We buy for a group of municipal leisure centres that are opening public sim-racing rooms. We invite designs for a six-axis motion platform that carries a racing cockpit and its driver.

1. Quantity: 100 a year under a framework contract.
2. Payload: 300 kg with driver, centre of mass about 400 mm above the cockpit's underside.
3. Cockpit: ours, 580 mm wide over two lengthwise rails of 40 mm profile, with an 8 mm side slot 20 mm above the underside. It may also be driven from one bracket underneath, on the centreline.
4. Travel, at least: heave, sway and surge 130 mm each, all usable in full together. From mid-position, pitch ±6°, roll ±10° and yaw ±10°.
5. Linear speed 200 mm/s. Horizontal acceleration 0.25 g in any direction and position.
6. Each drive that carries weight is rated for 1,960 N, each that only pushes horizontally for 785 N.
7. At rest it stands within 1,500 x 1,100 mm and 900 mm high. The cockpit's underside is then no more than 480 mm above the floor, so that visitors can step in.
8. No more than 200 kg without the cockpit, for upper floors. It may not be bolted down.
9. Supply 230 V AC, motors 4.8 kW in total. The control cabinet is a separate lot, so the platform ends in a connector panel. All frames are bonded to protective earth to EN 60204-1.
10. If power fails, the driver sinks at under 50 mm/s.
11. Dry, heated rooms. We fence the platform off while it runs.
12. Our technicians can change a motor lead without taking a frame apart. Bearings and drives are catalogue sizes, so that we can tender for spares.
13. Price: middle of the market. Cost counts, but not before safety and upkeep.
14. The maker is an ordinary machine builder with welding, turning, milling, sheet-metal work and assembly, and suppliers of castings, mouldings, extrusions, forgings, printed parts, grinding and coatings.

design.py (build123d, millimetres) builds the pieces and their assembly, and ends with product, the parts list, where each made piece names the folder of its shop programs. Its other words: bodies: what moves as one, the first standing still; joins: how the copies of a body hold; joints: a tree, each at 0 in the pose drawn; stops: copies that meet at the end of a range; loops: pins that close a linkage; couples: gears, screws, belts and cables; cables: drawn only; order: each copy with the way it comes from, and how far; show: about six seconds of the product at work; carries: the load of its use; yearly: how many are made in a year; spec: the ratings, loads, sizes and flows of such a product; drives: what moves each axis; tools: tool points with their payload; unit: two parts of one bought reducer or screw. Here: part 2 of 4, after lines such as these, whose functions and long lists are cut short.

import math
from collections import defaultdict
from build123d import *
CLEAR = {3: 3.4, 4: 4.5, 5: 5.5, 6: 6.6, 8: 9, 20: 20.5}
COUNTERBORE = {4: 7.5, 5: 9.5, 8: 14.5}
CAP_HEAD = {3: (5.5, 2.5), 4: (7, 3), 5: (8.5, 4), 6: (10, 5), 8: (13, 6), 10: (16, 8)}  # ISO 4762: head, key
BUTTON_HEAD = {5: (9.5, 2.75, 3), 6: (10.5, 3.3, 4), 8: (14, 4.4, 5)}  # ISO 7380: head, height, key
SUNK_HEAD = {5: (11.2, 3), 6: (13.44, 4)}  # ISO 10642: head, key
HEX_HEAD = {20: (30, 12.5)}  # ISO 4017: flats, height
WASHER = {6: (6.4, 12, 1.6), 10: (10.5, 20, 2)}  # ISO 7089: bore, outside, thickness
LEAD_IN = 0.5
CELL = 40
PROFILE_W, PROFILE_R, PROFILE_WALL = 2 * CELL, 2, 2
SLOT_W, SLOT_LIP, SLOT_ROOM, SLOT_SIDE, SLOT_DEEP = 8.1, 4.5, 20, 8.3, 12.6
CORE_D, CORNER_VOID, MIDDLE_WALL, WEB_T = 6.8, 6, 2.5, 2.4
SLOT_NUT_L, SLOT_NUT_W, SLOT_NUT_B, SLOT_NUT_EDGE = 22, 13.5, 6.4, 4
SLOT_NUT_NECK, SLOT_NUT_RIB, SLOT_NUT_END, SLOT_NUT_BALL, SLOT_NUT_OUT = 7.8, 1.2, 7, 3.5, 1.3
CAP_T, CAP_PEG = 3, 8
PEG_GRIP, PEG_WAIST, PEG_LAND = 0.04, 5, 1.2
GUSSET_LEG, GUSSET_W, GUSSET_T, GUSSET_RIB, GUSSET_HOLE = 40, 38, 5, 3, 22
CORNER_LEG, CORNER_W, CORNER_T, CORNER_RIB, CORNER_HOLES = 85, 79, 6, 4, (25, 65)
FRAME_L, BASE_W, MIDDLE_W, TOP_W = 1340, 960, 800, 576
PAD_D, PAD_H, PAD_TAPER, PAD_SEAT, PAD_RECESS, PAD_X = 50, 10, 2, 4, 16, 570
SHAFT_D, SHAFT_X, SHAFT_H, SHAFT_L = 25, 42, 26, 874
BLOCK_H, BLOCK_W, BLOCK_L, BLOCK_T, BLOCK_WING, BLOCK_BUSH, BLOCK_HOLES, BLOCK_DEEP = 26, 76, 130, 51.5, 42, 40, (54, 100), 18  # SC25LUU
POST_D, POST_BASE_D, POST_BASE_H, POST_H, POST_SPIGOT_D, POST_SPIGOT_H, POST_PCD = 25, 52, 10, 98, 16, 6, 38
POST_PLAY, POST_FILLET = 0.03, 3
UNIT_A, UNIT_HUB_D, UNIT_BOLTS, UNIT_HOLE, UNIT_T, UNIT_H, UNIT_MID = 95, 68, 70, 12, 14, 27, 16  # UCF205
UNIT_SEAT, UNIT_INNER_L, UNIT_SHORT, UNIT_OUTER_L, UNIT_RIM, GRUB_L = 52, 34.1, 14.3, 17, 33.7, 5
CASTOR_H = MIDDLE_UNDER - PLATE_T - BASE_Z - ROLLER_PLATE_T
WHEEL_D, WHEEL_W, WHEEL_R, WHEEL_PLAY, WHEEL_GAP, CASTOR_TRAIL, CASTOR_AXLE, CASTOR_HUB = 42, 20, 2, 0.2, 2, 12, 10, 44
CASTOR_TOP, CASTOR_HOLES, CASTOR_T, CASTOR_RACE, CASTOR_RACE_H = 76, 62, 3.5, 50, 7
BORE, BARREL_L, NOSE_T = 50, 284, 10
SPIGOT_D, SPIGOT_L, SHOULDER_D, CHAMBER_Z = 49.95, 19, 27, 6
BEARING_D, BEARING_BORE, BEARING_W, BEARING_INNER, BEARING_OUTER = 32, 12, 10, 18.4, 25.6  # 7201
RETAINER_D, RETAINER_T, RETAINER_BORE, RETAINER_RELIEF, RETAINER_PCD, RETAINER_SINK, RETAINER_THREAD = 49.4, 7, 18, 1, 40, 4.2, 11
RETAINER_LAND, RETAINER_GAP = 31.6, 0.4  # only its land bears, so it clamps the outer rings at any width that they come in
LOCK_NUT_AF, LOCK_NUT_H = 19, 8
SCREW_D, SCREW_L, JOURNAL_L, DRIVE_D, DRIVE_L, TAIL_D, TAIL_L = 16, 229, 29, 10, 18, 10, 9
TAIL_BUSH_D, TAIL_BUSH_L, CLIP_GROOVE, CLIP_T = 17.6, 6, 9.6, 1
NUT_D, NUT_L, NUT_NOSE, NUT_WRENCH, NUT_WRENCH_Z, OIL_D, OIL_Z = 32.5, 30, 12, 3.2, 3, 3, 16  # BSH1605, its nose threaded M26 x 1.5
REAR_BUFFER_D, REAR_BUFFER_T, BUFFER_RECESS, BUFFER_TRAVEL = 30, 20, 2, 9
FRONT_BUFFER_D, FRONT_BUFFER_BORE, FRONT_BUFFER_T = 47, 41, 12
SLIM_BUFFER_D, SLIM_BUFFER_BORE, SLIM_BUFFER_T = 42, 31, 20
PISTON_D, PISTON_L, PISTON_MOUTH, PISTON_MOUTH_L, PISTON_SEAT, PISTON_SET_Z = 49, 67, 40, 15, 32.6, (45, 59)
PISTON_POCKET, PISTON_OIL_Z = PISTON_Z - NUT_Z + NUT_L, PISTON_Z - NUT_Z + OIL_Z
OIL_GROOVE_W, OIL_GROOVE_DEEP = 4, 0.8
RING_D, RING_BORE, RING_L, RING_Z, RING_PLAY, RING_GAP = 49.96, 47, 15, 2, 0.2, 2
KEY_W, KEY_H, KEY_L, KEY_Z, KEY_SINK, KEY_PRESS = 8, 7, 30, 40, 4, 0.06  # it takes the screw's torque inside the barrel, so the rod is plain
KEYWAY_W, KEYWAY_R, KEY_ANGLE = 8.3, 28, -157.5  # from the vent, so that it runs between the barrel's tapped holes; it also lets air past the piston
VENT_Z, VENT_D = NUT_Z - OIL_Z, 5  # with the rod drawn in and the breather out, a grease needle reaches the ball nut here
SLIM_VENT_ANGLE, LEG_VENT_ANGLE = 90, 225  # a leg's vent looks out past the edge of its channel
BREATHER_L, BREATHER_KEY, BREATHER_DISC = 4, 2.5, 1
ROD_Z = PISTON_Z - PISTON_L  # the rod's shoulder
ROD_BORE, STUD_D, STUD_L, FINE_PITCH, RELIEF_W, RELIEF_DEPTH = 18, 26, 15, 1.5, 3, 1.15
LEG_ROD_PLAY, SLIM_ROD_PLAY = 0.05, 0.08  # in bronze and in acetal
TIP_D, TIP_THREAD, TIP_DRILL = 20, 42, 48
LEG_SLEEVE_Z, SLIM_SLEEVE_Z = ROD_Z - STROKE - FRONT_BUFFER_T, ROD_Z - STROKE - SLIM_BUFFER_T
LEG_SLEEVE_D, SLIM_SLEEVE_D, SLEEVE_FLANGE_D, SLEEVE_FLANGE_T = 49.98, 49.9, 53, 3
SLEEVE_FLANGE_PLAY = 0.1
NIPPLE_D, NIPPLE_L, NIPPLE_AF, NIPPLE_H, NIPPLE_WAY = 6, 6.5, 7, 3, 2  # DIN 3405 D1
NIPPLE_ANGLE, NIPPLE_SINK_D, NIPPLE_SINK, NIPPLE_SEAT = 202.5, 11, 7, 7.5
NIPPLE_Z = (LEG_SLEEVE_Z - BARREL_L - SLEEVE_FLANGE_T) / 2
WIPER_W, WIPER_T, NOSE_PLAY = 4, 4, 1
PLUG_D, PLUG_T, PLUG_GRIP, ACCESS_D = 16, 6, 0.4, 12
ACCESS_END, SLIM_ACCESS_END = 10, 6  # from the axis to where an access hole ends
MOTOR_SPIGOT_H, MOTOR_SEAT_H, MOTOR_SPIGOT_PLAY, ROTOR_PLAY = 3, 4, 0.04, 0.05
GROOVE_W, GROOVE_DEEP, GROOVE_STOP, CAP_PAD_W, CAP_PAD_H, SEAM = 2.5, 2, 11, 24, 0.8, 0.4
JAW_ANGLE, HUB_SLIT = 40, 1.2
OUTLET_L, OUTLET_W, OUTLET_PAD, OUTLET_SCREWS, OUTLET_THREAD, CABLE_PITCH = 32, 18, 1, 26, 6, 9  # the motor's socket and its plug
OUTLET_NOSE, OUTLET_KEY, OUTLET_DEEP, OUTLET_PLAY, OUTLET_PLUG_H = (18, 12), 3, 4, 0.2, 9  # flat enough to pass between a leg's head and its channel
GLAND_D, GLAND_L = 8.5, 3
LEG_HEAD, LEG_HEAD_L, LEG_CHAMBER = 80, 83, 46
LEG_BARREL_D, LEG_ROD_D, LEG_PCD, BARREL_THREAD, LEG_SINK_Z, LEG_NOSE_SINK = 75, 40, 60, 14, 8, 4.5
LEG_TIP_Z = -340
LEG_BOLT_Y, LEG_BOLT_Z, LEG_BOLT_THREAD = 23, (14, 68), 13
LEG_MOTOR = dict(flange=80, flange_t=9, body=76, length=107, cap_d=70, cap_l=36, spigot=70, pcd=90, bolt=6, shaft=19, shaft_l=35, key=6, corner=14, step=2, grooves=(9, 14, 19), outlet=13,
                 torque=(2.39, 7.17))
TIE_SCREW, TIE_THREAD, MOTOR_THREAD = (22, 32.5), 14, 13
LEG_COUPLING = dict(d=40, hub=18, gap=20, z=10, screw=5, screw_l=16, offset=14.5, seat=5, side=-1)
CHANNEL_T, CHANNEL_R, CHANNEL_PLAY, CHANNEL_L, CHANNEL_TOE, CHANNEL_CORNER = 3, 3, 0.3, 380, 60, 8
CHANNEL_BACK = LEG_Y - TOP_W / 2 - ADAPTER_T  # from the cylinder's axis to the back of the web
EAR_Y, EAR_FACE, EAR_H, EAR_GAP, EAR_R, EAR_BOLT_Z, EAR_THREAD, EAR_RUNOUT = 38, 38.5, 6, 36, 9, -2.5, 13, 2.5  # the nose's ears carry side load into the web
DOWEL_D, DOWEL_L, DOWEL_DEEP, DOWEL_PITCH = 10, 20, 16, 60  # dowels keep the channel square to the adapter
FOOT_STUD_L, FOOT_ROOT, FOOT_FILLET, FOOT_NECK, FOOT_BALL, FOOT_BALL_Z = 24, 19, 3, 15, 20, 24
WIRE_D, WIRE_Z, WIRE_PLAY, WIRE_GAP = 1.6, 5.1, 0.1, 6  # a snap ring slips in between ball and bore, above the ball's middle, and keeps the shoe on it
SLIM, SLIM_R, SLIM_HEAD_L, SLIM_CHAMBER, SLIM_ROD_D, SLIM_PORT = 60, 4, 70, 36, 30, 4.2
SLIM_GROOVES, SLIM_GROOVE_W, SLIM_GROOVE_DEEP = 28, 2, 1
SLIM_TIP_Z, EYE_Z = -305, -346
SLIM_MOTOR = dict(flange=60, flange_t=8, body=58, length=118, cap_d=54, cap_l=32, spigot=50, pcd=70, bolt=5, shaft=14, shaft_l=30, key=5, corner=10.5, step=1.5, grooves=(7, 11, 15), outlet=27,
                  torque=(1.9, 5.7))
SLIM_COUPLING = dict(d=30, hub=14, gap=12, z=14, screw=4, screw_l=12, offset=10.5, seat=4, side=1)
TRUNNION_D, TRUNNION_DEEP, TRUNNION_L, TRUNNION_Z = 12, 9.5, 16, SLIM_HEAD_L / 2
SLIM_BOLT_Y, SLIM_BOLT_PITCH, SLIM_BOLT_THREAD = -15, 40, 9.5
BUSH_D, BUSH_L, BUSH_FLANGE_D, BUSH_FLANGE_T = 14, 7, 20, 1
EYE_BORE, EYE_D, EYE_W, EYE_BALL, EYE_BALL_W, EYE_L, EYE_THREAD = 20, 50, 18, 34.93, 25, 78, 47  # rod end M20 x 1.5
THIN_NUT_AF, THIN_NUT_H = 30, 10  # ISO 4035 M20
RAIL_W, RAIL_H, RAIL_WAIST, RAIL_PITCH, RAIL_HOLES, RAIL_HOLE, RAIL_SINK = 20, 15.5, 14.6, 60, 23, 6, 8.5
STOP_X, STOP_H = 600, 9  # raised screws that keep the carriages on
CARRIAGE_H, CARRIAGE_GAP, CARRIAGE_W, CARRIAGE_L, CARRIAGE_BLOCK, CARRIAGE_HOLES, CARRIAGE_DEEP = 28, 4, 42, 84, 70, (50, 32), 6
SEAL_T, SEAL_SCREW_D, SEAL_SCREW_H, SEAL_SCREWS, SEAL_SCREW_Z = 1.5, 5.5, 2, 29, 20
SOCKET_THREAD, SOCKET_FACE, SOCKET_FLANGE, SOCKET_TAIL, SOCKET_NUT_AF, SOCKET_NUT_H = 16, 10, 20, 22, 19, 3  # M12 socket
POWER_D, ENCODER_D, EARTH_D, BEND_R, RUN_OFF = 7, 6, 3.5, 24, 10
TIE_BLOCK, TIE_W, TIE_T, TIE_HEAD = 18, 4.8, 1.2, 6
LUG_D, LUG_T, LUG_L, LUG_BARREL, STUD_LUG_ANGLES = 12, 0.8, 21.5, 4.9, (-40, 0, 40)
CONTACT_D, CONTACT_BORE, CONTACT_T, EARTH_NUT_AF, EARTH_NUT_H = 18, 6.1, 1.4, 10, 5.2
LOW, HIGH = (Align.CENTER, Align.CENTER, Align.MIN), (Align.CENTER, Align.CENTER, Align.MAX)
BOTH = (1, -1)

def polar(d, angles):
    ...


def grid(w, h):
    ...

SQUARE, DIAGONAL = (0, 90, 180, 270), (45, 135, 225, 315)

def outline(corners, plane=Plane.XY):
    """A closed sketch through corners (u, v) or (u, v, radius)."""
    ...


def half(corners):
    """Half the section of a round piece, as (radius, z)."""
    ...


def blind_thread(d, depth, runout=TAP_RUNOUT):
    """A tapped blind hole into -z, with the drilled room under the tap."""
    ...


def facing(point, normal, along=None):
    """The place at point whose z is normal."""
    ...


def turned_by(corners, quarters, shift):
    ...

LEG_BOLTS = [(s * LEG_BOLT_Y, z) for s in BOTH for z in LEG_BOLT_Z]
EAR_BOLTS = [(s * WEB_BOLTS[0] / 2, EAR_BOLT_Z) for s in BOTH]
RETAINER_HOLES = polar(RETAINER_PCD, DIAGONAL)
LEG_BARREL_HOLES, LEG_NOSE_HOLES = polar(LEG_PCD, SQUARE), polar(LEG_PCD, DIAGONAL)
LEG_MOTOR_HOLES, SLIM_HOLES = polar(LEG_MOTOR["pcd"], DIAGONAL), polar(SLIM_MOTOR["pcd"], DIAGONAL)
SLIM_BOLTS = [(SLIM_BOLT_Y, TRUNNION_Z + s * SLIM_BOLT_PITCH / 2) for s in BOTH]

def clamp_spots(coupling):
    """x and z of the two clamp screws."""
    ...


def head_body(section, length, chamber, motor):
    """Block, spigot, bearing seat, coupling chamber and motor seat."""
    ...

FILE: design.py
def make_leg_head():
    side = LEG_HEAD / 2
    with BuildPart() as head:
        add(head_body(outline(grid(LEG_HEAD, LEG_HEAD)), LEG_HEAD_L, LEG_CHAMBER, LEG_MOTOR))
        with Locations(*[(x, y, LEG_HEAD_L) for x, y in LEG_BARREL_HOLES]):
            CounterBoreHole(CLEAR[5] / 2, COUNTERBORE[5] / 2, LEG_HEAD_L - LEG_SINK_Z)
        with Locations(*[(x, y, LEG_HEAD_L) for x, y in LEG_MOTOR_HOLES]):
            add(blind_thread(6, MOTOR_THREAD), mode=Mode.SUBTRACT)
        with Locations(*[facing((s * side, y, z), (s, 0, 0)) for s in BOTH for y, z in LEG_BOLTS]):
            add(blind_thread(8, LEG_BOLT_THREAD), mode=Mode.SUBTRACT)
        with Locations(*[facing((x, -side, z), (0, -1, 0)) for x, z in clamp_spots(LEG_COUPLING)]):
            CounterBoreHole(ACCESS_D / 2, PLUG_D / 2, PLUG_T, side - ACCESS_END)
    return head.part


SLIM_OUTLINE = [(x, y, SLIM_R) for x, y in grid(SLIM, SLIM)]


def make_slim_head():
    side = SLIM / 2
    with BuildPart() as head:
        add(head_body(outline(SLIM_OUTLINE), SLIM_HEAD_L, SLIM_CHAMBER, SLIM_MOTOR))
        with Locations(*SLIM_HOLES):
            Hole(CLEAR[5] / 2)
        with Locations(*[facing((s * side, 0, TRUNNION_Z), (s, 0, 0)) for s in BOTH]):
            Hole(TRUNNION_D / 2, TRUNNION_DEEP)
        with Locations(*[facing((s * side, y, z), (s, 0, 0)) for s in BOTH for y, z in SLIM_BOLTS]):
            add(blind_thread(6, SLIM_BOLT_THREAD), mode=Mode.SUBTRACT)
        x, z = clamp_spots(SLIM_COUPLING)[0]
        with Locations(facing((x, side, z), (0, 1, 0))):
            CounterBoreHole(ACCESS_D / 2, PLUG_D / 2, PLUG_T, side - SLIM_ACCESS_END)
    return head.part


def vent(size, angle):
    """The mouth of the vent, on a barrel of that width."""
    return Rot(0, 0, angle) * facing((size / 2, 0, VENT_Z), (1, 0, 0))


def barrel_tube(section, size, angle):
    """An extrusion with a keyway, bored and honed, and tapped for the breather at that angle."""
    with BuildPart() as tube:
        extrude(section, amount=BARREL_L, dir=(0, 0, -1))
        Hole(BORE / 2)
        chamfer(tube.edges().filter_by(GeomType.CIRCLE).filter_by(lambda e: abs(e.radius - BORE / 2) < 0.01), LEAD_IN)
        with Locations(Rot(0, 0, angle + KEY_ANGLE)):
            Box(KEYWAY_R, KEYWAY_W, BARREL_L, align=(Align.MIN, Align.CENTER, Align.MAX), mode=Mode.SUBTRACT)
        with Locations(vent(size, angle)):
            Hole(VENT_D / 2, size / 2)
    return tube.part


def grease_way(size, z=NIPPLE_Z):
    """The mouth of the grease way, on a barrel or sleeve of that diameter."""
    return Rot(0, 0, NIPPLE_ANGLE) * facing((size / 2, 0, z), (1, 0, 0))


def make_leg_barrel():
    with BuildSketch() as section:
        Circle(LEG_BARREL_D / 2)
    with BuildPart() as barrel:
        add(barrel_tube(section.sketch, LEG_BARREL_D, LEG_VENT_ANGLE))
        with Locations(*LEG_BARREL_HOLES):
            add(blind_thread(5, BARREL_THREAD), mode=Mode.SUBTRACT)
        with Locations(*[facing((x, y, -BARREL_L), (0, 0, -1)) for x, y in LEG_NOSE_HOLES]):
            add(blind_thread(4, BARREL_THREAD), mode=Mode.SUBTRACT)
        with Locations(grease_way(LEG_BARREL_D)):
            Hole(NIPPLE_D / 2, LEG_BARREL_D / 2)
            Hole(NIPPLE_SINK_D / 2, NIPPLE_SINK)
            with Locations((0, 0, -NIPPLE_SINK)):  # the drill's point
                Cone(0, NIPPLE_SINK_D / 2, 0.3 * NIPPLE_SINK_D, align=HIGH, mode=Mode.SUBTRACT)
    return barrel.part


def slim_section():
    """Outline of the square barrel, with two fine grooves in each of two faces."""
    side, w, low = SLIM / 2, SLIM_GROOVE_W / 2, SLIM / 2 - SLIM_GROOVE_DEEP
    grooves = [p for x in (SLIM_GROOVES / 2, -SLIM_GROOVES / 2) for p in ((x + w, side), (x + w, low), (x - w, low), (x - w, side))]
    face = [(side, side, SLIM_R), *grooves, (-side, side, SLIM_R)]
    return face + turned_by(face, 2, 0)


def make_slim_barrel():
    with BuildPart() as barrel:
        add(barrel_tube(outline(slim_section()), SLIM, SLIM_VENT_ANGLE))
        with Locations(*SLIM_HOLES):
            Hole(SLIM_PORT / 2)
        with Locations(*SLIM_HOLES, *[facing((x, y, -BARREL_L), (0, 0, -1)) for x, y in SLIM_HOLES]):
            Hole(5 / 2, BARREL_THREAD)
    return barrel.part


def nose_bore(rod):
    """Steps for the sleeve's flange, the wiper and the rod, as (radius, z)."""
    wiper, step = rod / 2 + WIPER_W, -SLEEVE_FLANGE_T - WIPER_T
    return [(SLEEVE_FLANGE_D / 2, 0), (SLEEVE_FLANGE_D / 2, -SLEEVE_FLANGE_T), (wiper, -SLEEVE_FLANGE_T), (wiper, step), ((rod + NOSE_PLAY) / 2, step), ((rod + NOSE_PLAY) / 2, -NOSE_T)]


EAR_END = CHANNEL_BACK - CHANNEL_T
EAR = [(LEG_BARREL_D / 2, EAR_END, CHANNEL_R), (EAR_GAP / 2, EAR_END, 2), (EAR_GAP / 2, EAR_Y, EAR_R)]
EARS = EAR + [(-p[0], *p[1:]) for p in reversed(EAR)]


def make_leg_nose():
    r = LEG_BARREL_D / 2
    with BuildPart() as nose:
        with BuildSketch(Plane.XY.offset(-NOSE_T)):
            add(outline([(-r, 0), (r, 0), *EARS]))
            Circle(r)
        extrude(amount=NOSE_T + EAR_H)
        with Locations((0, EAR_FACE, 0)):
            Box(LEG_HEAD, LEG_HEAD, EAR_H, align=(Align.CENTER, Align.MAX, Align.MIN), mode=Mode.SUBTRACT)
        revolve(half([(0, 0), *nose_bore(LEG_ROD_D), (0, -NOSE_T)]), Axis.Z, mode=Mode.SUBTRACT)
        with Locations(*[facing((x, y, -NOSE_T), (0, 0, -1)) for x, y in LEG_NOSE_HOLES]):
            CounterBoreHole(CLEAR[4] / 2, COUNTERBORE[4] / 2, LEG_NOSE_SINK)
        with Locations(*[facing((x, EAR_END, z), (0, 1, 0)) for x, z in EAR_BOLTS]):
            add(blind_thread(8, EAR_THREAD, EAR_RUNOUT), mode=Mode.SUBTRACT)
    return nose.part


def make_slim_nose():
    with BuildPart() as nose:
        extrude(outline(SLIM_OUTLINE), amount=NOSE_T, dir=(0, 0, -1))
        revolve(half([(0, 0), *nose_bore(SLIM_ROD_D), (0, -NOSE_T)]), Axis.Z, mode=Mode.SUBTRACT)
        with Locations(*SLIM_HOLES):
            Hole(CLEAR[5] / 2)
    return nose.part


RETAINER_FACE = [(RETAINER_LAND / 2, 0), (RETAINER_LAND / 2, -RETAINER_GAP), (RETAINER_D / 2, -RETAINER_GAP)]


def make_retainer():
    with BuildPart() as retainer:
        revolve(half([(0, 0), *RETAINER_FACE, (RETAINER_D / 2, -RETAINER_T), (0, -RETAINER_T)]), Axis.Z)
        CounterBoreHole(RETAINER_BORE / 2, SHOULDER_D / 2, RETAINER_RELIEF)
        with Locations(facing((0, 0, -RETAINER_T), (0, 0, -1), (1, 0, 0))):
            Hole(REAR_BUFFER_D / 2, BUFFER_RECESS)
            with Locations(*RETAINER_HOLES):
                CounterBoreHole(CLEAR[4] / 2, COUNTERBORE[4] / 2, RETAINER_SINK)
    return retainer.part


PISTON_BORE = [(PISTON_MOUTH / 2, -LEAD_IN), (PISTON_MOUTH / 2, -PISTON_MOUTH_L), (PISTON_SEAT / 2 + LEAD_IN, -PISTON_MOUTH_L), (PISTON_SEAT / 2, -PISTON_MOUTH_L - LEAD_IN), (PISTON_SEAT / 2, -PISTON_POCKET)]
PISTON_SIDE = polar(PISTON_D, [-KEY_ANGLE])[0]  # its radial holes face the barrel's vent
KEY_FLOOR = PISTON_D / 2 - KEY_SINK


def piston_hole(z):
    return facing((*PISTON_SIDE, -z), (*PISTON_SIDE, 0))


def make_piston():
    """The key lies on +x. The mouth leaves room for the buffer to bulge and for a pin wrench on the ball nut."""
    r, root, flank = PISTON_D / 2, RING_BORE / 2, -RING_Z - RING_L - RING_PLAY
    with BuildPart() as piston:
        revolve(half([(PISTON_MOUTH / 2 + LEAD_IN, 0), *PISTON_BORE, (STUD_D / 2, -PISTON_POCKET), (STUD_D / 2, -PISTON_L), (r - LEAD_IN, -PISTON_L), (r, LEAD_IN - PISTON_L),
                      (r, flank), (root, flank), (root, -RING_Z), (r, -RING_Z), (r, -LEAD_IN), (r - LEAD_IN, 0)]), Axis.Z)
        with Locations((0, 0, -PISTON_OIL_Z)):  # leads grease round to the nut's oil hole
            Cylinder(PISTON_SEAT / 2 + OIL_GROOVE_DEEP, OIL_GROOVE_W, mode=Mode.SUBTRACT)
        with Locations(piston_hole(PISTON_OIL_Z)):
            Hole(OIL_D / 2, r)
        with Locations(*map(piston_hole, PISTON_SET_Z)):
            Hole(5 / 2, r)
        with BuildSketch(Plane.YZ.offset(KEY_FLOOR)):
            with Locations((0, -KEY_Z)):
                SlotCenterToCenter(KEY_L - KEY_W, KEY_W, rotation=90)
        extrude(amount=KEY_SINK, mode=Mode.SUBTRACT)
    return piston.part


def make_piston_key():
    with BuildPart() as key:
        with BuildSketch():
            SlotCenterToCenter(KEY_L - KEY_W, KEY_W + KEY_PRESS)
        extrude(amount=KEY_H)
    return key.part


def ring(outer, bore, length, edge=0):
    """A plain ring that hangs from z = 0."""
    with BuildPart() as part:
        Cylinder(outer / 2, length, align=HIGH)
        if edge:
            chamfer(part.edges().filter_by(GeomType.CIRCLE), edge)
        Hole(bore / 2)
    return part.part


def make_piston_ring():
    with BuildPart() as band:
        add(ring(RING_D, RING_BORE, RING_L, LEAD_IN))
        Box(RING_D, RING_GAP, RING_L, align=(Align.MIN, Align.CENTER, Align.MAX), mode=Mode.SUBTRACT)
    return band.part


def make_tail_bush():
    return ring(TAIL_BUSH_D, TAIL_D, TAIL_BUSH_L, LEAD_IN)


def make_rear_buffer():
    return ring(REAR_BUFFER_D, RETAINER_BORE, REAR_BUFFER_T)


def make_front_buffer():
    return ring(FRONT_BUFFER_D, FRONT_BUFFER_BORE, FRONT_BUFFER_T)


def make_slim_front_buffer():
    return ring(SLIM_BUFFER_D, SLIM_BUFFER_BORE, SLIM_BUFFER_T)


def sleeve(d, rod, start):
    """The rod's guide, from where it starts in the barrel to its flange in the nose."""
    r, flange, length = d / 2, (SLEEVE_FLANGE_D - SLEEVE_FLANGE_PLAY) / 2, BARREL_L + start
    end = -length - SLEEVE_FLANGE_T
    with BuildPart() as bush:
        revolve(half([(rod / 2 + LEAD_IN, 0), (r - LEAD_IN, 0), (r, -LEAD_IN), (r, -length), (flange, -length), (flange, end), (rod / 2, end), (rod / 2, -LEAD_IN)]), Axis.Z)
        with Locations((0, 0, end / 2)):  # holds grease
            Cylinder(rod / 2 + OIL_GROOVE_DEEP, OIL_GROOVE_W, mode=Mode.SUBTRACT)
    return bush.part


SLEEVE_HOLE = grease_way(LEG_SLEEVE_D, NIPPLE_Z - LEG_SLEEVE_Z)


def make_leg_sleeve():
    with BuildPart() as bush:
        add(sleeve(LEG_SLEEVE_D, LEG_ROD_D, LEG_SLEEVE_Z))
        with Locations(SLEEVE_HOLE):
            Hole(CLEAR[NIPPLE_D] / 2, LEG_SLEEVE_D / 2)
    return bush.part


def make_slim_sleeve():
    return sleeve(SLIM_SLEEVE_D, SLIM_ROD_D, SLIM_SLEEVE_Z)


def rod(d, play, tip_z):
    """The hollow rod, from its shoulder: M26 x 1.5 into the piston, M20 x 1.5 for foot or eye."""
    r, end, stud, relief, core = (d - play) / 2, tip_z - ROD_Z, STUD_D / 2, STUD_D / 2 - RELIEF_DEPTH, (TIP_D - FINE_PITCH) / 2
    with BuildPart() as tube:
        revolve(half([(ROD_BORE / 2 + LEAD_IN, STUD_L), (relief, STUD_L), (stud, STUD_L - RELIEF_DEPTH), (stud, RELIEF_W), (relief, RELIEF_W), (relief, 0), (r, 0), (r, end + 1), (r - 1, end), (TIP_D / 2, end),
                      (TIP_D / 2, end + TIP_THREAD), (core, end + TIP_THREAD), (core, end + TIP_DRILL), (ROD_BORE / 2, end + TIP_DRILL), (ROD_BORE / 2, STUD_L - LEAD_IN)]), Axis.Z)
    return tube.part


def make_leg_rod():
    return rod(LEG_ROD_D, LEG_ROD_PLAY, LEG_TIP_Z)


def make_slim_rod():
    return rod(SLIM_ROD_D, SLIM_ROD_PLAY, SLIM_TIP_Z)


# ================================================================ bought units
def tie_spots():
    return [p[:2] for q in range(4) for p in turned_by([TIE_SCREW], -q, 0)]


def outlet(motor):
    """The face of a motor's socket; the power contacts lie toward its +x."""
    return facing((0, motor["flange"] / 2 + OUTLET_PAD, motor["outlet"]), (0, 1, 0), (1, 0, 0) if motor is LEG_MOTOR else (0, 0, 1))


OUTLET_HOLES = polar(OUTLET_SCREWS, (0, 180))
OUTLET_PINS = {1.5: [(CABLE_PITCH / 2 + x, y) for x, y in grid(4, 5)], 0.8: [(x - CABLE_PITCH / 2, y) for x in (-2, 0, 2) for y in (-1.5, 1.5)]}  # by diameter


def keyed_nose(play):
    """Plan of a plug's nose, one corner cut off as its key."""
    *three, (x, y) = grid(OUTLET_NOSE[0] - play, OUTLET_NOSE[1] - play)
    return outline([*three, (x + OUTLET_KEY, y), (x, y - OUTLET_KEY)])


def motor_socket(pad):
    with BuildPart() as socket:
        Box(OUTLET_L, OUTLET_W, pad, align=HIGH)
        extrude(keyed_nose(0), amount=OUTLET_DEEP, dir=(0, 0, -1), mode=Mode.SUBTRACT)
        for d, spots in OUTLET_PINS.items():
            with Locations(*[(x, y, -OUTLET_DEEP) for x, y in spots]):
                Cylinder(d / 2, OUTLET_DEEP - LEAD_IN, align=LOW)
    return socket.part


def gland(motor, side):
    """Where a lead leaves the plug: down the channel at a corner, straight out of the others."""
    x = side * CABLE_PITCH / 2
    return facing((x, OUTLET_W / 2, OUTLET_PLUG_H / 2), (0, 1, 0)) if motor is LEG_MOTOR else Pos(x, 0, OUTLET_PLUG_H)


def motor_plug(motor):
    with BuildPart() as plug:
        Box(OUTLET_L, OUTLET_W, OUTLET_PLUG_H, align=LOW)
        fillet(plug.edges().filter_by(Axis.Z), 2)
        extrude(keyed_nose(OUTLET_PLAY), amount=OUTLET_DEEP - OUTLET_PLAY, dir=(0, 0, -1))
        for d, spots in OUTLET_PINS.items():
            with Locations(*spots):
                Cylinder(d / 2, OUTLET_DEEP, align=HIGH, mode=Mode.SUBTRACT)
        with Locations(*OUTLET_HOLES):
            Hole(CLEAR[3] / 2)
        with Locations(*[gland(motor, s) for s in BOTH]):
            Cylinder(GLAND_D / 2, GLAND_L, align=LOW)
    return plug.part


def make_leg_motor_plug():
    return motor_plug(LEG_MOTOR)


def make_slim_motor_plug():
    return motor_plug(SLIM_MOTOR)


def motor_section(motor, inset=0):
    """The square body, with a step each side of its flat corners."""
    side, face, step = motor["body"] / 2 - inset, motor["body"] / 2 - motor["corner"] - inset, motor["step"]
    corner = [(side, face), (side - step, face), (face, side - step), (face, side)]
    return outline([p for q in range(4) for p in turned_by(corner, q, 0)])


def motor_case(motor):
    """An AC servo on its flange face: ribbed square body, end bell, round encoder cap, and one socket for power and encoder."""
    body, top, t = motor["body"], motor["length"], motor["flange_t"]
    holes, bell, pad = polar(motor["pcd"], DIAGONAL), top - GROOVE_STOP, (motor["flange"] - body) / 2 + OUTLET_PAD + OUTLET_DEEP
    with BuildPart() as case:
        with BuildSketch():
            RectangleRounded(motor["flange"], motor["flange"], 3)
            with Locations(*holes):
                Circle((motor["bolt"] + 0.5) / 2, mode=Mode.SUBTRACT)
        extrude(amount=t)
        for start, end, inset in ((t, bell, 0), (bell, bell + SEAM, SEAM), (bell + SEAM, top, 0)):
            extrude(Pos(0, 0, start) * motor_section(motor, inset), amount=end - start, dir=(0, 0, 1))
        with Locations(*[(x, y, t) for x, y in holes]):  # the screws' pockets run up the corners, to let screw and key in
            Cylinder(motor["bolt"] + 0.25, top, align=LOW, mode=Mode.SUBTRACT)
        with BuildSketch(Plane.XY.offset(t)):
            with PolarLocations(body / 2, 4):
                with Locations(*[(0, s * y) for s in BOTH for y in motor["grooves"]]):
                    Rectangle(2 * GROOVE_DEEP, GROOVE_W)
        extrude(amount=bell - t, mode=Mode.SUBTRACT)
        with BuildSketch(Plane.XY.offset(top)):
            Circle(motor["cap_d"] / 2 + CAP_PAD_H)
            Rectangle(body, CAP_PAD_W, mode=Mode.INTERSECT)
            Circle(motor["cap_d"] / 2)
        extrude(amount=motor["cap_l"])
        Cylinder((motor["spigot"] - MOTOR_SPIGOT_PLAY) / 2, MOTOR_SPIGOT_H, align=HIGH)
        with Locations(outlet(motor)):
            Box(OUTLET_L, OUTLET_W, pad, align=HIGH, mode=Mode.SUBTRACT)
            add(motor_socket(pad))
            with Locations(*OUTLET_HOLES):
                Hole(3 / 2, OUTLET_THREAD)
        revolve(half(rotor_outline(motor, -MOTOR_SPIGOT_H, ROTOR_PLAY)), Axis.Z, mode=Mode.SUBTRACT)
        if motor is LEG_MOTOR:
            with Locations(*[(x, y, top) for x, y in tie_spots()]):
                Hole(4 / 2, TIE_THREAD)
    return case.part


def rotor_outline(motor, start, grow):
    """Shaft, magnet pack and encoder disc, as (radius, z)."""
    shaft, pack, disc, t, top = motor["shaft"] / 2 + grow, motor["body"] / 4 + 6 * grow, motor["cap_d"] / 3 + 6 * grow, 2 * motor["flange_t"], motor["length"]
    return [(0, start), (shaft, start), (shaft, t - grow), (pack, t - grow), (pack, top - t + grow), (shaft, top - t + grow),
            (shaft, top + t / 2 - 6 * grow), (disc, top + t / 2 - 6 * grow), (disc, top + t / 2 + 2 + 6 * grow), (0, top + t / 2 + 2 + 6 * grow)]


def key_height(motor):
    return motor["shaft"] / 2 + motor["key"] / 2 - 0.5


def motor_rotor(motor):
    with BuildPart() as rotor:
        revolve(half(rotor_outline(motor, -motor["shaft_l"], 0)), Axis.Z)
        chamfer(rotor.edges().sort_by(Axis.Z)[0], LEAD_IN)
        with BuildSketch(Plane.YZ):
            with Locations((0, -0.6 * motor["shaft_l"])):
                SlotOverall(0.7 * motor["shaft_l"], motor["key"], rotation=90)
        extrude(amount=-key_height(motor) if motor is LEG_MOTOR else key_height(motor))
    return rotor.part


def make_leg_motor_case():
    return motor_case(LEG_MOTOR)


def make_leg_motor_rotor():
    return motor_rotor(LEG_MOTOR)


def make_slim_motor_case():
    return motor_case(SLIM_MOTOR)


def make_slim_motor_rotor():
    return motor_rotor(SLIM_MOTOR)


def jaws(coupling, start):
    """Three sectors of the coupling's section, the first about the angle start."""
    with BuildSketch() as sectors:
        for k in range(3):
            Polygon((0, 0), *polar(2 * coupling["d"], (start + 120 * k - JAW_ANGLE / 2, start + 120 * k + JAW_ANGLE / 2)), align=None)
        Circle(coupling["d"] / 2, mode=Mode.INTERSECT)
        Circle(coupling["d"] / 3, mode=Mode.SUBTRACT)
    return sectors.sketch

def hub(coupling, motor=None):
    """A clamp hub, slit toward -x, with a keyway opposite if it sits on a motor."""
    d, length, screw = coupling["d"], coupling["hub"], coupling["screw"]
    with BuildPart() as part:
        Cylinder(d / 2, length, align=LOW)
        extrude(Pos(0, 0, length) * jaws(coupling, 0), amount=coupling["gap"] - 1, dir=(0, 0, 1))
        Hole((motor["shaft"] if motor else DRIVE_D) / 2)
        Box(d, HUB_SLIT, length, align=(Align.MAX, Align.CENTER, Align.MIN), mode=Mode.SUBTRACT)
        if motor:
            Box(key_height(motor) + 0.3, motor["key"], length, align=(Align.MIN, Align.CENTER, Align.MIN), mode=Mode.SUBTRACT)
        with Locations(facing((-coupling["offset"], -d / 2, length / 2), (0, -1, 0))):
            CounterBoreHole(CLEAR[screw] / 2, CAP_HEAD[screw][0] / 2 + 0.2, d / 2 - coupling["seat"], d / 2)
            Hole(screw / 2)
    return part.part


def spider(coupling):
    with BuildPart() as part:
        with BuildSketch():
            Circle(coupling["d"] / 2)
            Circle(coupling["d"] / 6, mode=Mode.SUBTRACT)
            add([jaws(coupling, 0), jaws(coupling, 180)], mode=Mode.SUBTRACT)
        extrude(amount=coupling["gap"], dir=(0, 0, 1))
    return part.part


def make_leg_screw_hub():
    return hub(LEG_COUPLING)


def make_leg_motor_hub():
    return hub(LEG_COUPLING, LEG_MOTOR)


def make_leg_spider():
    return spider(LEG_COUPLING)


def make_slim_screw_hub():
    return hub(SLIM_COUPLING)


def make_slim_motor_hub():
    return hub(SLIM_COUPLING, SLIM_MOTOR)


def make_slim_spider():
    return spider(SLIM_COUPLING)


def make_ball_screw():
    """From its shoulder at the bearings; the ball thread is plain, at its major diameter."""
    r, journal, drive, tail, top, clip = SCREW_D / 2, BEARING_BORE / 2, DRIVE_D / 2, TAIL_D / 2, JOURNAL_L + DRIVE_L, -SCREW_L - TAIL_BUSH_L
    with BuildPart() as screw:
        revolve(half([(0, top), (drive - LEAD_IN, top), (drive, top - LEAD_IN), (drive, JOURNAL_L), (journal, JOURNAL_L), (journal, 0), (r, 0), (r, -SCREW_L), (tail, -SCREW_L), (tail, clip),
                      (CLIP_GROOVE / 2, clip), (CLIP_GROOVE / 2, clip - CLIP_T - 0.1), (tail, clip - CLIP_T - 0.1), (tail, LEAD_IN - SCREW_L - TAIL_L),
                      (tail - LEAD_IN, -SCREW_L - TAIL_L), (0, -SCREW_L - TAIL_L)]), Axis.Z)
    return screw.part


def make_ball_nut():
    with BuildPart() as nut:
        Cylinder(NUT_D / 2, NUT_L, align=HIGH)
        Cylinder(STUD_D / 2, NUT_L + NUT_NOSE, align=HIGH)
        chamfer(nut.edges().sort_by(Axis.Z)[0], 1)
        Hole(SCREW_D / 2 + 0.05)
        with Locations(facing((0, NUT_D / 2, -OIL_Z), (0, 1, 0))):
            Hole(OIL_D / 2, NUT_D / 2)
        with Locations(facing((NUT_D / 2, 0, -NUT_WRENCH_Z), (1, 0, 0))):
            Hole(NUT_WRENCH / 2, NUT_WRENCH)
    return nut.part


def make_bearing_inner_ring():
    with BuildPart() as inner:
        Cylinder(BEARING_INNER / 2, BEARING_W, align=LOW)
        Hole(BEARING_BORE / 2)
    return inner.part


def make_bearing_outer_ring():
    """With its balls and cage, which fill the room to the inner ring."""
    with BuildPart() as outer:
        Cylinder(BEARING_D / 2, BEARING_W, align=LOW)
        Hole(BEARING_INNER / 2 + 0.05)
        with Locations((0, 0, 0), (0, 0, BEARING_W)):
            Cylinder(BEARING_OUTER / 2, 1.2, mode=Mode.SUBTRACT)
    return outer.part


def nut(d, flats, height):
    with BuildPart() as part:
        with BuildSketch():
            RegularPolygon(flats / 2, 6, major_radius=False)
        extrude(amount=height)
        edge = flats / 10
        revolve(half([(d / 2, 0), (flats / 2, 0), (flats / 2 + edge, edge * 0.7), (flats / 2 + edge, height - edge * 0.7), (flats / 2, height), (d / 2, height)]), Axis.Z, mode=Mode.INTERSECT)
    return part.part


def make_lock_nut():
    return nut(BEARING_BORE, LOCK_NUT_AF, LOCK_NUT_H)


def make_thin_nut():
    return nut(TIP_D, THIN_NUT_AF, THIN_NUT_H)


def make_earth_nut():
    return nut(6, EARTH_NUT_AF, EARTH_NUT_H)


def washer(bore, d, t):
    with BuildPart() as part:
        Cylinder(d / 2, t, align=LOW)
        Hole(bore / 2)
    return part.part


def make_washer_m6():
    return washer(*WASHER[6])


def make_washer_m10():
    return washer(*WASHER[10])


def make_contact_washer():
    # Sold dished, with teeth at its rim; drawn as pressed flat
    return washer(CONTACT_BORE, CONTACT_D, CONTACT_T)


def make_socket_nut():
    return nut(SOCKET_THREAD, SOCKET_NUT_AF, SOCKET_NUT_H)


def make_circlip():
    """DIN 471 10 x 1."""
    inner, lug, gap = CLIP_GROOVE / 2, 3.3, 2.4
    with BuildPart() as clip:
        with BuildSketch():
            with Locations((0, 0.36)):
                Circle(inner + 1.44)
            with Locations((0, -0.6 * inner)):
                Rectangle(gap + 6, inner + lug, align=(Align.CENTER, Align.MAX))
            Circle(inner + lug, mode=Mode.INTERSECT)
            Circle(inner, mode=Mode.SUBTRACT)
            Rectangle(gap, 2 * (inner + lug), align=(Align.CENTER, Align.MAX), mode=Mode.SUBTRACT)
        extrude(amount=-CLIP_T)
    return clip.part


def wiper(d, play):
    # Sold oversize outside and tight at the lip, drawn as fitted
    r = (d - play) / 2
    with BuildPart() as seal:
        revolve(half([(r + 1, 0), (d / 2 + WIPER_W, 0), (d / 2 + WIPER_W, -WIPER_T), (r - 0.02, -WIPER_T), (r - 0.02, 1 - WIPER_T)]), Axis.Z)
    return seal.part


def make_leg_wiper():
    return wiper(LEG_ROD_D, LEG_ROD_PLAY)


def make_slim_wiper():
    return wiper(SLIM_ROD_D, SLIM_ROD_PLAY)


def make_plug():
    with BuildPart() as plug:
        Cylinder((PLUG_D + PLUG_GRIP) / 2, PLUG_T, align=HIGH)
        chamfer(plug.edges().filter_by(GeomType.CIRCLE), LEAD_IN)
        with Locations((0, 0, -1.5)):
            Cylinder(PLUG_D / 2 - 1.5, PLUG_T, align=HIGH, mode=Mode.SUBTRACT)
    return plug.part


def make_breather():
    """A headless plug, with a sintered disc under its hexagon socket."""
    with BuildPart() as plug:
        Cylinder(VENT_D / 2, BREATHER_L, align=HIGH)
        with BuildSketch():
            RegularPolygon(BREATHER_KEY / 2, 6, major_radius=False)
        extrude(amount=-BREATHER_L / 2, mode=Mode.SUBTRACT)
        with Locations((0, 0, -BREATHER_L / 2 - BREATHER_DISC)):
            Cylinder(OIL_D / 2, BREATHER_L, align=HIGH, mode=Mode.SUBTRACT)
    return plug.part


def make_grease_nipple():
    """A funnel nipple, from under its head; its ball and spring are left out"""
    with BuildPart() as nipple:
        with BuildSketch():
            RegularPolygon(NIPPLE_AF / 2, 6, major_radius=False)
        extrude(amount=NIPPLE_H)
        Cylinder(NIPPLE_D / 2, NIPPLE_L, align=HIGH)
        chamfer(nipple.edges().sort_by(Axis.Z)[0], LEAD_IN)
        with Locations((0, 0, NIPPLE_H)):
            CounterSinkHole(NIPPLE_WAY / 2, NIPPLE_D / 2, counter_sink_angle=120)
    return nipple.part


def make_snap_ring():
    with BuildPart() as wire:
        Torus(FOOT_BALL / 2, WIRE_D / 2)
        Box(FOOT_BALL, WIRE_GAP, 2 * WIRE_D, align=(Align.MIN, Align.CENTER, Align.CENTER), mode=Mode.SUBTRACT)
    return wire.part


def dowel(d, length):
    with BuildPart() as pin:
        Cylinder(d / 2, length, align=LOW)
        chamfer(pin.edges().filter_by(GeomType.CIRCLE), d / 10)
    return pin.part


def make_trunnion():
    return dowel(TRUNNION_D, TRUNNION_L)


def make_dowel():
    return dowel(DOWEL_D, DOWEL_L)


def make_trunnion_bush():
    with BuildPart() as bush:
        Cylinder(BUSH_FLANGE_D / 2, BUSH_FLANGE_T, align=LOW)
        Cylinder(BUSH_D / 2, BUSH_L - BUSH_FLANGE_T, align=HIGH)
        Hole(TRUNNION_D / 2 + 0.025)
    return bush.part


def make_eye():
    """The rod end's body about its ball, the stud toward +z."""
    with BuildPart() as body:
        Cylinder(EYE_D / 2, EYE_W, rotation=(0, 90, 0))
        fillet(body.edges().filter_by(GeomType.CIRCLE), 2.7)
        revolve(half([(0, EYE_D / 2 - 4), (TIP_D / 2 + 1.5, EYE_D / 2 - 4), (TIP_D / 2 + 1, EYE_D / 2 + 1.5), (TIP_D / 2, EYE_L - EYE_THREAD), (TIP_D / 2, EYE_L - 1), (TIP_D / 2 - 1, EYE_L), (0, EYE_L)]), Axis.Z)
        with Locations(*[facing((s * EYE_W / 2, 0, 0), (s, 0, 0)) for s in BOTH]):
            Cylinder(0.39 * EYE_D, 1.8, mode=Mode.SUBTRACT)
        Sphere(EYE_BALL / 2 + 0.03, mode=Mode.SUBTRACT)
    return body.part


def make_eye_ball():
    with BuildPart() as ball:
        Sphere(EYE_BALL / 2, rotation=(0, 90, 0))
        Box(EYE_BALL_W, EYE_D, EYE_D, mode=Mode.INTERSECT)
        Cylinder(EYE_BORE / 2 + 0.01, EYE_BALL_W, rotation=(0, 90, 0), mode=Mode.SUBTRACT)
    return ball.part


def make_guide_shaft():
    with BuildPart() as shaft:
        Cylinder(SHAFT_D / 2 - 0.005, SHAFT_L)
        chamfer(shaft.edges().filter_by(GeomType.CIRCLE), 1)
    return shaft.part


def make_bush_block():
    """Seat on z = 0, the shaft along y."""
    flank = [(BLOCK_W / 2, 0), (BLOCK_W / 2, -BLOCK_WING), (0.45 * BLOCK_BUSH, -BLOCK_WING), (0.35 * BLOCK_BUSH, -BLOCK_T)]
    with BuildPart() as block:
        extrude(outline(flank + [(-x, z) for x, z in reversed(flank)], Plane.XZ), amount=BLOCK_L / 2, both=True)
        with Locations(*[facing((0, s * BLOCK_L / 2, -BLOCK_H), (0, s, 0)) for s in BOTH]):
            CounterBoreHole(SHAFT_D / 2 + 0.02, BLOCK_BUSH / 2, 4)
        with GridLocations(*BLOCK_HOLES, 2, 2):
            CounterBoreHole(7 / 2, 8 / 2, BLOCK_DEEP)
    return block.part


def make_pivot_housing():
    with BuildPart() as housing:
        with BuildSketch():
            RectangleRounded(UNIT_A, UNIT_A, (UNIT_A - UNIT_BOLTS) / 2)
        extrude(amount=UNIT_T)
        fillet(housing.edges().group_by(Axis.Z)[-1], 1.5)
        with Locations((0, 0, UNIT_T)):
            Cone(UNIT_HUB_D / 2 - 0.5, 0.46 * UNIT_HUB_D, UNIT_H - UNIT_T, align=LOW)
        with Locations(facing((0, 0, UNIT_MID + 5), (0, 1, 0))):  # grease nipple
            Cylinder(3.5, UNIT_HUB_D / 2 + 4, align=LOW)
            Cylinder(2.2, UNIT_HUB_D / 2 + 8, align=LOW)
        with Locations((0, 0, UNIT_MID)):
            Sphere(UNIT_SEAT / 2 + 0.05, mode=Mode.SUBTRACT)
        Cylinder(0.42 * UNIT_A, 0.7 * UNIT_T, mode=Mode.SUBTRACT)
        with GridLocations(UNIT_BOLTS, UNIT_BOLTS, 2, 2):
            Hole(UNIT_HOLE / 2)
    return housing.part


def make_pivot_outer_ring():
    with BuildPart() as outer:
        with Locations((0, 0, UNIT_MID)):
            Sphere(UNIT_SEAT / 2)
            Cylinder(UNIT_SEAT, UNIT_OUTER_L, mode=Mode.INTERSECT)
            Hole(UNIT_RIM / 2 + 0.05)
    return outer.part


GRUB_PLACES = [facing((x, y, UNIT_MID - UNIT_SHORT + UNIT_INNER_L - GRUB_L), (x, y, 0)) for x, y in polar(POST_D - POST_PLAY + 2 * GRUB_L, (90, 210))]


def make_pivot_inner_ring():
    with BuildPart() as inner:
        with Locations((0, 0, UNIT_MID - UNIT_SHORT)):
            Cylinder(UNIT_RIM / 2, UNIT_INNER_L, align=LOW)
            Hole(POST_D / 2)
        with Locations(*GRUB_PLACES):
            Hole(6 / 2, GRUB_L + 1)
    return inner.part


CASTOR_AXLE_AT = (CASTOR_TRAIL, 0, WHEEL_D / 2 - CASTOR_H)
CASTOR_CROWN = -CASTOR_T - CASTOR_RACE_H


def make_castor_top():
    with BuildPart() as top:
        with BuildSketch():
            RectangleRounded(CASTOR_TOP, CASTOR_TOP, 5)
            with GridLocations(CASTOR_HOLES, CASTOR_HOLES, 2, 2):
                Circle(CLEAR[6] / 2, mode=Mode.SUBTRACT)
        extrude(amount=-CASTOR_T)
        race, pin, under = -CASTOR_T - CASTOR_RACE_H / 2, CASTOR_AXLE / 2, CASTOR_CROWN - CASTOR_T - 0.1
        revolve(half([(0, -CASTOR_T), (0.36 * CASTOR_RACE, -CASTOR_T), (0.46 * CASTOR_RACE, race), (pin, race), (pin, under), (pin + 2, under), (pin, under - 1.5), (0, under - 1.5)]), Axis.Z)
    return top.part


def make_castor_fork():
    with BuildPart() as fork:
        with BuildSketch(Plane.YZ):
            with Locations((0, CASTOR_CROWN - CASTOR_H)):
                RectangleRounded(CASTOR_HUB + 2 * CASTOR_T, 2 * CASTOR_H, 2 * CASTOR_T)
                RectangleRounded(CASTOR_HUB, 2 * (CASTOR_H - CASTOR_T), CASTOR_T, mode=Mode.SUBTRACT)
        extrude(amount=WHEEL_D, both=True)
        extrude(outline([(-CASTOR_RACE / 2, CASTOR_CROWN), (-CASTOR_RACE / 2, CASTOR_CROWN - CASTOR_RACE_H), (CASTOR_TRAIL + CASTOR_AXLE, CASTOR_AXLE_AT[2] - 2.4 * CASTOR_AXLE, CASTOR_AXLE),
                         (CASTOR_RACE / 2, CASTOR_CROWN)], Plane.XZ), amount=WHEEL_D, both=True, mode=Mode.INTERSECT)
        with Locations((0, 0, CASTOR_CROWN)):
            Cone(CASTOR_RACE / 2, 0.46 * CASTOR_RACE, CASTOR_RACE_H / 2, align=LOW)
        Hole(CASTOR_AXLE / 2 + 0.05, CASTOR_T - CASTOR_CROWN)
        with Locations(facing(CASTOR_AXLE_AT, (0, 1, 0))):
            Cylinder(CASTOR_AXLE / 2, CASTOR_HUB + 4 * CASTOR_T)
            Cylinder(0.8 * CASTOR_AXLE, WHEEL_GAP)  # spacer between the wheels
    return fork.part


def make_castor_wheel():
    with BuildPart() as wheel:
        Cylinder(WHEEL_D / 2, WHEEL_W)
        fillet(wheel.edges().filter_by(GeomType.CIRCLE), WHEEL_R)
        Cylinder(CASTOR_AXLE, (CASTOR_HUB - WHEEL_GAP) / 2 - WHEEL_PLAY)
        Hole(CASTOR_AXLE / 2 + 0.05)
    return wheel.part


def rail_section(play):
    w, n, h = RAIL_W / 2 + play, RAIL_WAIST / 2 + play, RAIL_H
    flank = [(w, -play), (w, 0.45 * h), (n, 0.58 * h), (n, 0.68 * h), (w, 0.8 * h), (w, 0.95 * h + play), (w - 0.05 * h, h + play)]
    return outline(flank + [(-y, z) for y, z in reversed(flank)], Plane.YZ)


def make_rail():
    with BuildPart() as rail:
        extrude(rail_section(0), amount=FRAME_L / 2, both=True)
        with Locations((0, 0, RAIL_H)):
            with GridLocations(RAIL_PITCH, 1, RAIL_HOLES, 1):
                CounterBoreHole(RAIL_HOLE / 2, COUNTERBORE[5] / 2, RAIL_SINK)
    return rail.part


def make_carriage():
    with BuildPart() as carriage:
        with Locations((0, 0, CARRIAGE_GAP)):
            Box(CARRIAGE_BLOCK, CARRIAGE_W, CARRIAGE_H - CARRIAGE_GAP, align=LOW)
            chamfer(carriage.edges().filter_by(Axis.X).group_by(Axis.Z)[-1], LEAD_IN)
            Box(CARRIAGE_L - 2 * SEAL_T, CARRIAGE_W - 2, CARRIAGE_H - CARRIAGE_GAP - 1.5, align=LOW)  # end caps
            Box(CARRIAGE_L, CARRIAGE_W - 3, CARRIAGE_H - CARRIAGE_GAP - 2, align=LOW)  # seal plates
        with Locations(*[facing((x, y, SEAL_SCREW_Z), (x, 0, 0)) for x, y in grid(CARRIAGE_L, SEAL_SCREWS)]):  # their screws
            Cone(SEAL_SCREW_D / 2, 0.4 * SEAL_SCREW_D, SEAL_SCREW_H, align=LOW)
        with Locations(facing((CARRIAGE_L / 2, 0, CARRIAGE_H - 6), (1, 0, 0))):  # grease nipple
            Cylinder(3.5, 3, align=LOW)
            Cylinder(2.5, 8, align=LOW)
        extrude(rail_section(0.08), amount=CARRIAGE_L, both=True, mode=Mode.SUBTRACT)
        with Locations((0, 0, CARRIAGE_H)):
            with GridLocations(*CARRIAGE_HOLES, 2, 2):
                Hole(5 / 2, CARRIAGE_DEEP)
    return carriage.part


def gusset(leg, width, t, rib, holes):
    """A die-cast angle with a web at each side; its legs run along x and y."""
    with BuildPart() as angle:
        extrude(outline([(0, 0), (leg, 0), (leg, t), (t, leg), (0, leg)]), amount=width / 2, both=True)
        with Locations((t, t, 0)):
            Box(leg, leg, width - 2 * rib, align=(Align.MIN, Align.MIN, Align.CENTER), mode=Mode.SUBTRACT)
        with Locations(*[place for u, z in holes for place in (facing((u, t, z), (0, 1, 0)), facing((t, u, z), (1, 0, 0)))]):
            Hole(CLEAR[8] / 2, t)
    return angle.part


GUSSET_BOLTS = [(GUSSET_HOLE, 0)]
CORNER_BOLTS = [(u, s * CELL / 2) for u in CORNER_HOLES for s in BOTH]


def make_gusset():
    return gusset(GUSSET_LEG, GUSSET_W, GUSSET_T, GUSSET_RIB, GUSSET_BOLTS)


def make_corner_bracket():
    return gusset(CORNER_LEG, CORNER_W, CORNER_T, CORNER_RIB, CORNER_BOLTS)


def make_end_cap():
    """The round peg places the cap. The diamond peg grips only across the profile, so the pitch of the two core holes may be 0.3 off."""
    r = (CORE_D + PEG_GRIP) / 2
    flank = [(PEG_LAND / 2, -r), (PEG_WAIST / 2, 0), (PEG_LAND / 2, r)]
    with BuildPart() as cap:
        with BuildSketch():
            RectangleRounded(PROFILE_W, CELL, PROFILE_R)
        extrude(amount=CAP_T)
        chamfer(cap.edges().group_by(Axis.Z)[-1], LEAD_IN)
        with BuildSketch():  # the pegs grip by crush ribs, drawn as pressed
            with Locations((CELL / 2, 0)):
                Polygon(*flank, *turned_by(flank, 2, 0), align=None)
                Circle(r, mode=Mode.INTERSECT)
            with Locations((-CELL / 2, 0)):
                Circle(r)
        extrude(amount=-CAP_PEG)
    return cap.part


def make_floor_pad():
    """Its seat lies against the profile, and the screw's head in the recess that faces the floor."""
    with BuildPart() as pad:
        Cone(PAD_D / 2 - PAD_TAPER, PAD_D / 2, PAD_H, align=LOW)
        with Locations(facing((0, 0, 0), (0, 0, -1))):
            CounterBoreHole(CLEAR[8] / 2, PAD_RECESS / 2, PAD_H - PAD_SEAT)
    return pad.part


def slot_nut(d):
    """Its shoulders lie on z = 0 and the slot runs along x."""
    flank = [(SLOT_NUT_NECK / 2, SLOT_NUT_RIB), (SLOT_NUT_NECK / 2, 0), (SLOT_NUT_W / 2, 0), (SLOT_NUT_W / 2, -SLOT_NUT_EDGE), (SLOT_NUT_W / 2 - SLOT_NUT_B + SLOT_NUT_EDGE, -SLOT_NUT_B)]
    with BuildPart() as part:
        extrude(outline(flank + [(-y, z) for y, z in reversed(flank)], Plane.YZ.offset(-SLOT_NUT_END)), amount=SLOT_NUT_L, dir=(1, 0, 0))
        with Locations((SLOT_NUT_L - SLOT_NUT_END - SLOT_NUT_BALL / 2 - 0.6, 0, -SLOT_NUT_B)):  # the sprung ball
            Cone(0.4, SLOT_NUT_BALL / 2, SLOT_NUT_OUT, align=HIGH)
        Hole(d / 2)
    return part.part


def make_slot_nut_m5():
    return slot_nut(5)


def make_slot_nut_m6():
    return slot_nut(6)


def make_slot_nut_m8():
    return slot_nut(8)


def make_screw(standard, d, length):
    """A screw from the face that bears on the work; countersunk and set screws from their tops."""
    r, shank = d / 2, [(d / 2, 0.6 - length), (d / 2 - 0.6, -length), (0, -length)]
    if standard == "ISO4017":
        with BuildPart() as bolt:
            add(nut(d, *HEX_HEAD[d]))
            revolve(half([(0, HEX_HEAD[d][1]), (r, HEX_HEAD[d][1]), *shank]), Axis.Z)
        return bolt.part
    if standard == "ISO4762":
        (head, key), top = CAP_HEAD[d], d
        section = [(0, top), (0.45 * head, top), (head / 2, 0.9 * top), (head / 2, 0), (r, 0)]
    elif standard == "ISO7380":
        head, top, key = BUTTON_HEAD[d]
        section = [(0, top), (0.2 * head, top), (0.42 * head, 0.7 * top, 0.3 * head), (head / 2, 0.15 * top), (head / 2, 0), (r, 0)]
    elif standard == "ISO10642":
        (head, key), top = SUNK_HEAD[d], 0
        section = [(0, 0), (head / 2, 0), (r, r - head / 2)]
    else:
        key, top, section = d / 2, 0, [(0, 0), (r, 0)]
    with BuildPart() as screw:
        revolve(half(section + shank), Axis.Z)
        with BuildSketch(Plane.XY.offset(top)):
            RegularPolygon(key / 2, 6, major_radius=False)
        extrude(amount=-(0.55 if standard == "ISO4762" else 0.35) * d, mode=Mode.SUBTRACT)
    return screw.part


def make_stop_sleeve():
    return ring(8, 5.3, STOP_H)


def panel_inlet(pins, pin_d):
    """A rear-mounted M12 male inlet, moulded on its lead; the panel's back lies on z = 0. The live leads from the drives end in touch-proof female plugs."""
    with BuildPart() as inlet:
        revolve(half([(0, 1), (5.2, 1), (5.2, SOCKET_FACE), (SOCKET_THREAD / 2, SOCKET_FACE), (SOCKET_THREAD / 2, 0), (SOCKET_FLANGE / 2, 0),
                      (SOCKET_FLANGE / 2, -3), (7.5, -3), (7.5, -SOCKET_TAIL / 2), (5, -SOCKET_TAIL), (0, -SOCKET_TAIL)]), Axis.Z)
        with Locations((0, 0, 1)):
            with PolarLocations(2.8, pins, 270):
                Cylinder(pin_d / 2, SOCKET_FACE - 3, align=LOW)
        with Locations((0, 5.2, 1)):  # its key
            Box(1.2, 2, SOCKET_FACE - 1, align=LOW)
    return inlet.part


def make_power_socket():
    return panel_inlet(5, 1.5)


def make_encoder_socket():
    return panel_inlet(8, 0.8)


def cable_tie(leads):
    """A tie drawn round so many leads, on a block with a hammer foot; the profile's face is z = 0 and the slot runs along x."""
    foot = [(TIE_BLOCK / 2, RUN_OFF - POWER_D / 2), (TIE_BLOCK / 2, 0), (SLOT_NUT_NECK / 2, 0), (SLOT_NUT_NECK / 2, -SLOT_LIP), (SLOT_NUT_W / 2, -SLOT_LIP), (SLOT_NUT_W / 2, -SLOT_LIP - 3)]
    span = (leads - 1) * CABLE_PITCH
    with BuildPart() as tie:
        extrude(outline(foot + [(-y, z) for y, z in reversed(foot)], Plane.YZ), amount=TIE_BLOCK / 2, both=True)
        with BuildSketch(Plane.YZ):
            with Locations((0, RUN_OFF)):
                SlotCenterToCenter(span, POWER_D + 2 * TIE_T)
                Rectangle(TIE_HEAD, POWER_D / 2 + TIE_HEAD - TIE_T, align=(Align.CENTER, Align.MIN))
                SlotCenterToCenter(span, POWER_D, mode=Mode.SUBTRACT)
        extrude(amount=TIE_W / 2, both=True)
    return tie.part


def make_cable_tie():
    return cable_tie(2)


def make_wide_cable_tie():
    return cable_tie(4)


def make_earth_lug():
    with BuildPart() as lug:
        with BuildSketch():
            Circle(LUG_D / 2)
            Rectangle(LUG_D, 3.4, align=(Align.MIN, Align.CENTER))
            Circle(6.4 / 2, mode=Mode.SUBTRACT)
        extrude(amount=LUG_T)
        with Locations(facing((LUG_L, 0, LUG_BARREL / 2), (1, 0, 0))):
            Cylinder(LUG_BARREL / 2, LUG_L / 2, align=HIGH)
            Hole(EARTH_D / 2, LUG_L / 4)
        with Locations((LUG_L / 2, 0, 0)):
            Box(2, 3.4, LUG_BARREL / 2, align=LOW)
    return lug.part


# ================================================================ placing and order of assembly
PLACES, BODIES, JOINS, MEMBERS = defaultdict(list), defaultdict(list), [], []
UP, DOWN = (0, 0, 1), (0, 0, -1)
FLIP = Rot(180, 0, 0)
CORNERS = {"front right": (1, -1), "rear right": (-1, -1), "rear left": (-1, 1), "front left": (1, 1)}
ENDS, TWINS = {"front": 1, "rear": -1}, {"wheel": 1, "twin wheel": -1}
SCREW_NAMES = {"ISO4762": "cap screw", "ISO7380": "button screw", "ISO10642": "countersunk screw", "ISO4026": "set screw", "ISO4017": "hex bolt"}
CAP, BUTTON, SUNK, GRUB, HEX = SCREW_NAMES
SCREWS = {}


def point(place, local=(0, 0, 0)):
    return [round(v, 4) for v in (place * Pos(*local)).position]


def heading(place, local=UP):
    return [round(v, 4) for v in (place * Pos(*local)).position - place.position]


def copy(piece, place, body):
    PLACES[piece].append(place)
    name = f"{piece}-{len(PLACES[piece])}"
    BODIES[body].append(name)
    return name


def copies(piece, shape):
    return [place * shape for place in PLACES[piece]]


def screws(piece):
    return copies(piece, make_screw(*SCREWS[piece][:3]))


def at(spots, z=0, turn=Location()):
    return [Pos(x, y, z) * turn for x, y in spots]


def inboard(y):
    """Turns a piece's +y toward the middle of the platform."""
    return Rot(0, 0, 180 if y > 0 else 0)


class Group:
    """Pieces that are put together aside. Places and ways in are given in the group's own frame."""

    def __init__(self, name, body, frame=Location()):
        self.name, self.body, self.frame, self.steps = name, body, frame, []

    def step(self, names, way, travel, then=None):
        """then: further moves, for what has to be led out of a closed bay."""
        move = {"path": [[travel * c for c in way], *map(list, then)]} if then else {"from": way, "travel": travel}
        self.steps.append({"put": names, **move})
        return names

    def put(self, piece, *places, way=UP, travel=100, body=None):
        names = [copy(piece, self.frame * place, body or self.body) for place in places or [Location()]]
        return self.step(names, heading(self.frame, way), travel)

    def unit(self, place, *parts, way=UP, travel=100):
        """The parts of a bought unit, each as (piece, body), come in together."""
        return self.step([copy(piece, self.frame * place, body) for piece, body in parts], heading(self.frame, way), travel)

    def along_z(self, piece, places, travel, body=None, then=None):
        """Each copy comes in along its own z."""
        ways, names = defaultdict(list), []
        for place in places:
            names.append(copy(piece, self.frame * place, body or self.body))
            ways[tuple(heading(self.frame * place))].append(names[-1])
        for way, batch in ways.items():
            self.step(batch, list(way), travel, then)
        return names

    def screw(self, standard, d, length, places, bright=False, travel=None, body=None, then=None):
        piece = f"{'Bright ' * bright}{SCREW_NAMES[standard]} M{d}x{length}"
        piece = piece[0].upper() + piece[1:]
        SCREWS[piece] = (standard, d, length, bright)
        return self.along_z(piece, places, travel or length + 2 * d, body, then)

    def screw_on_washer(self, d, length, places):
        self.along_z(f"Washer M{d}", places, length)
        return self.screw(CAP, d, length, [place * Pos(0, 0, WASHER[d][2]) for place in places])

    def bolt(self, standard, d, length, clamped, places, **how):
        """Screws into slot nuts; each place lies on a member's face, over a slot."""
        for place in places:
            load_slot(f"Slot nut M{d}", self.frame * place, -SLOT_LIP)
        return self.screw(standard, d, length, [place * Pos(0, 0, clamped) for place in places], **how)

    def aside(self, name, place=Location(), body=None):
        return Group(name, body or self.body, self.frame * place)

    def take(self, *groups, way=UP, travel=100):
        for group in groups:
            self.steps.append({"group": group.name, "steps": group.steps})
            self.step(["@" + group.name], heading(self.frame, way), travel)

    def member(self, piece, length, place):
        """A sawn profile. Its slot nuts and tie blocks are slid in from one end before it is fitted."""
        group = self.aside(f"{piece.lower()} {len(PLACES[piece]) + 1}", place)
        group.length, (group.bar,) = length, group.put(piece)
        group.load = group.step([], heading(group.frame, (1, 0, 0)), length + CELL)
        MEMBERS.append(group)
        return group


def load_slot(piece, place, depth=0):
    """Adds a nut or tie block to the member whose face is at place, its long end toward the member's +x, or turned back close to that end."""
    for group in MEMBERS:
        x, y, z = point(group.frame.inverse() * place)
        if abs(x) < group.length / 2 and max(abs(y) - PROFILE_W / 2, abs(z) - CELL / 2) < 0.01:
            along = heading(group.frame, (-1 if x > group.length / 2 - CELL / 2 else 1, 0, 0))
            group.load.append(copy(piece, facing(point(place, (0, 0, depth)), heading(place), along), group.body))
            return
    raise ValueError(f"no member under {piece} at {point(place)}")


def join(first, second, how):
    JOINS.extend([a, second, how] for a in first)
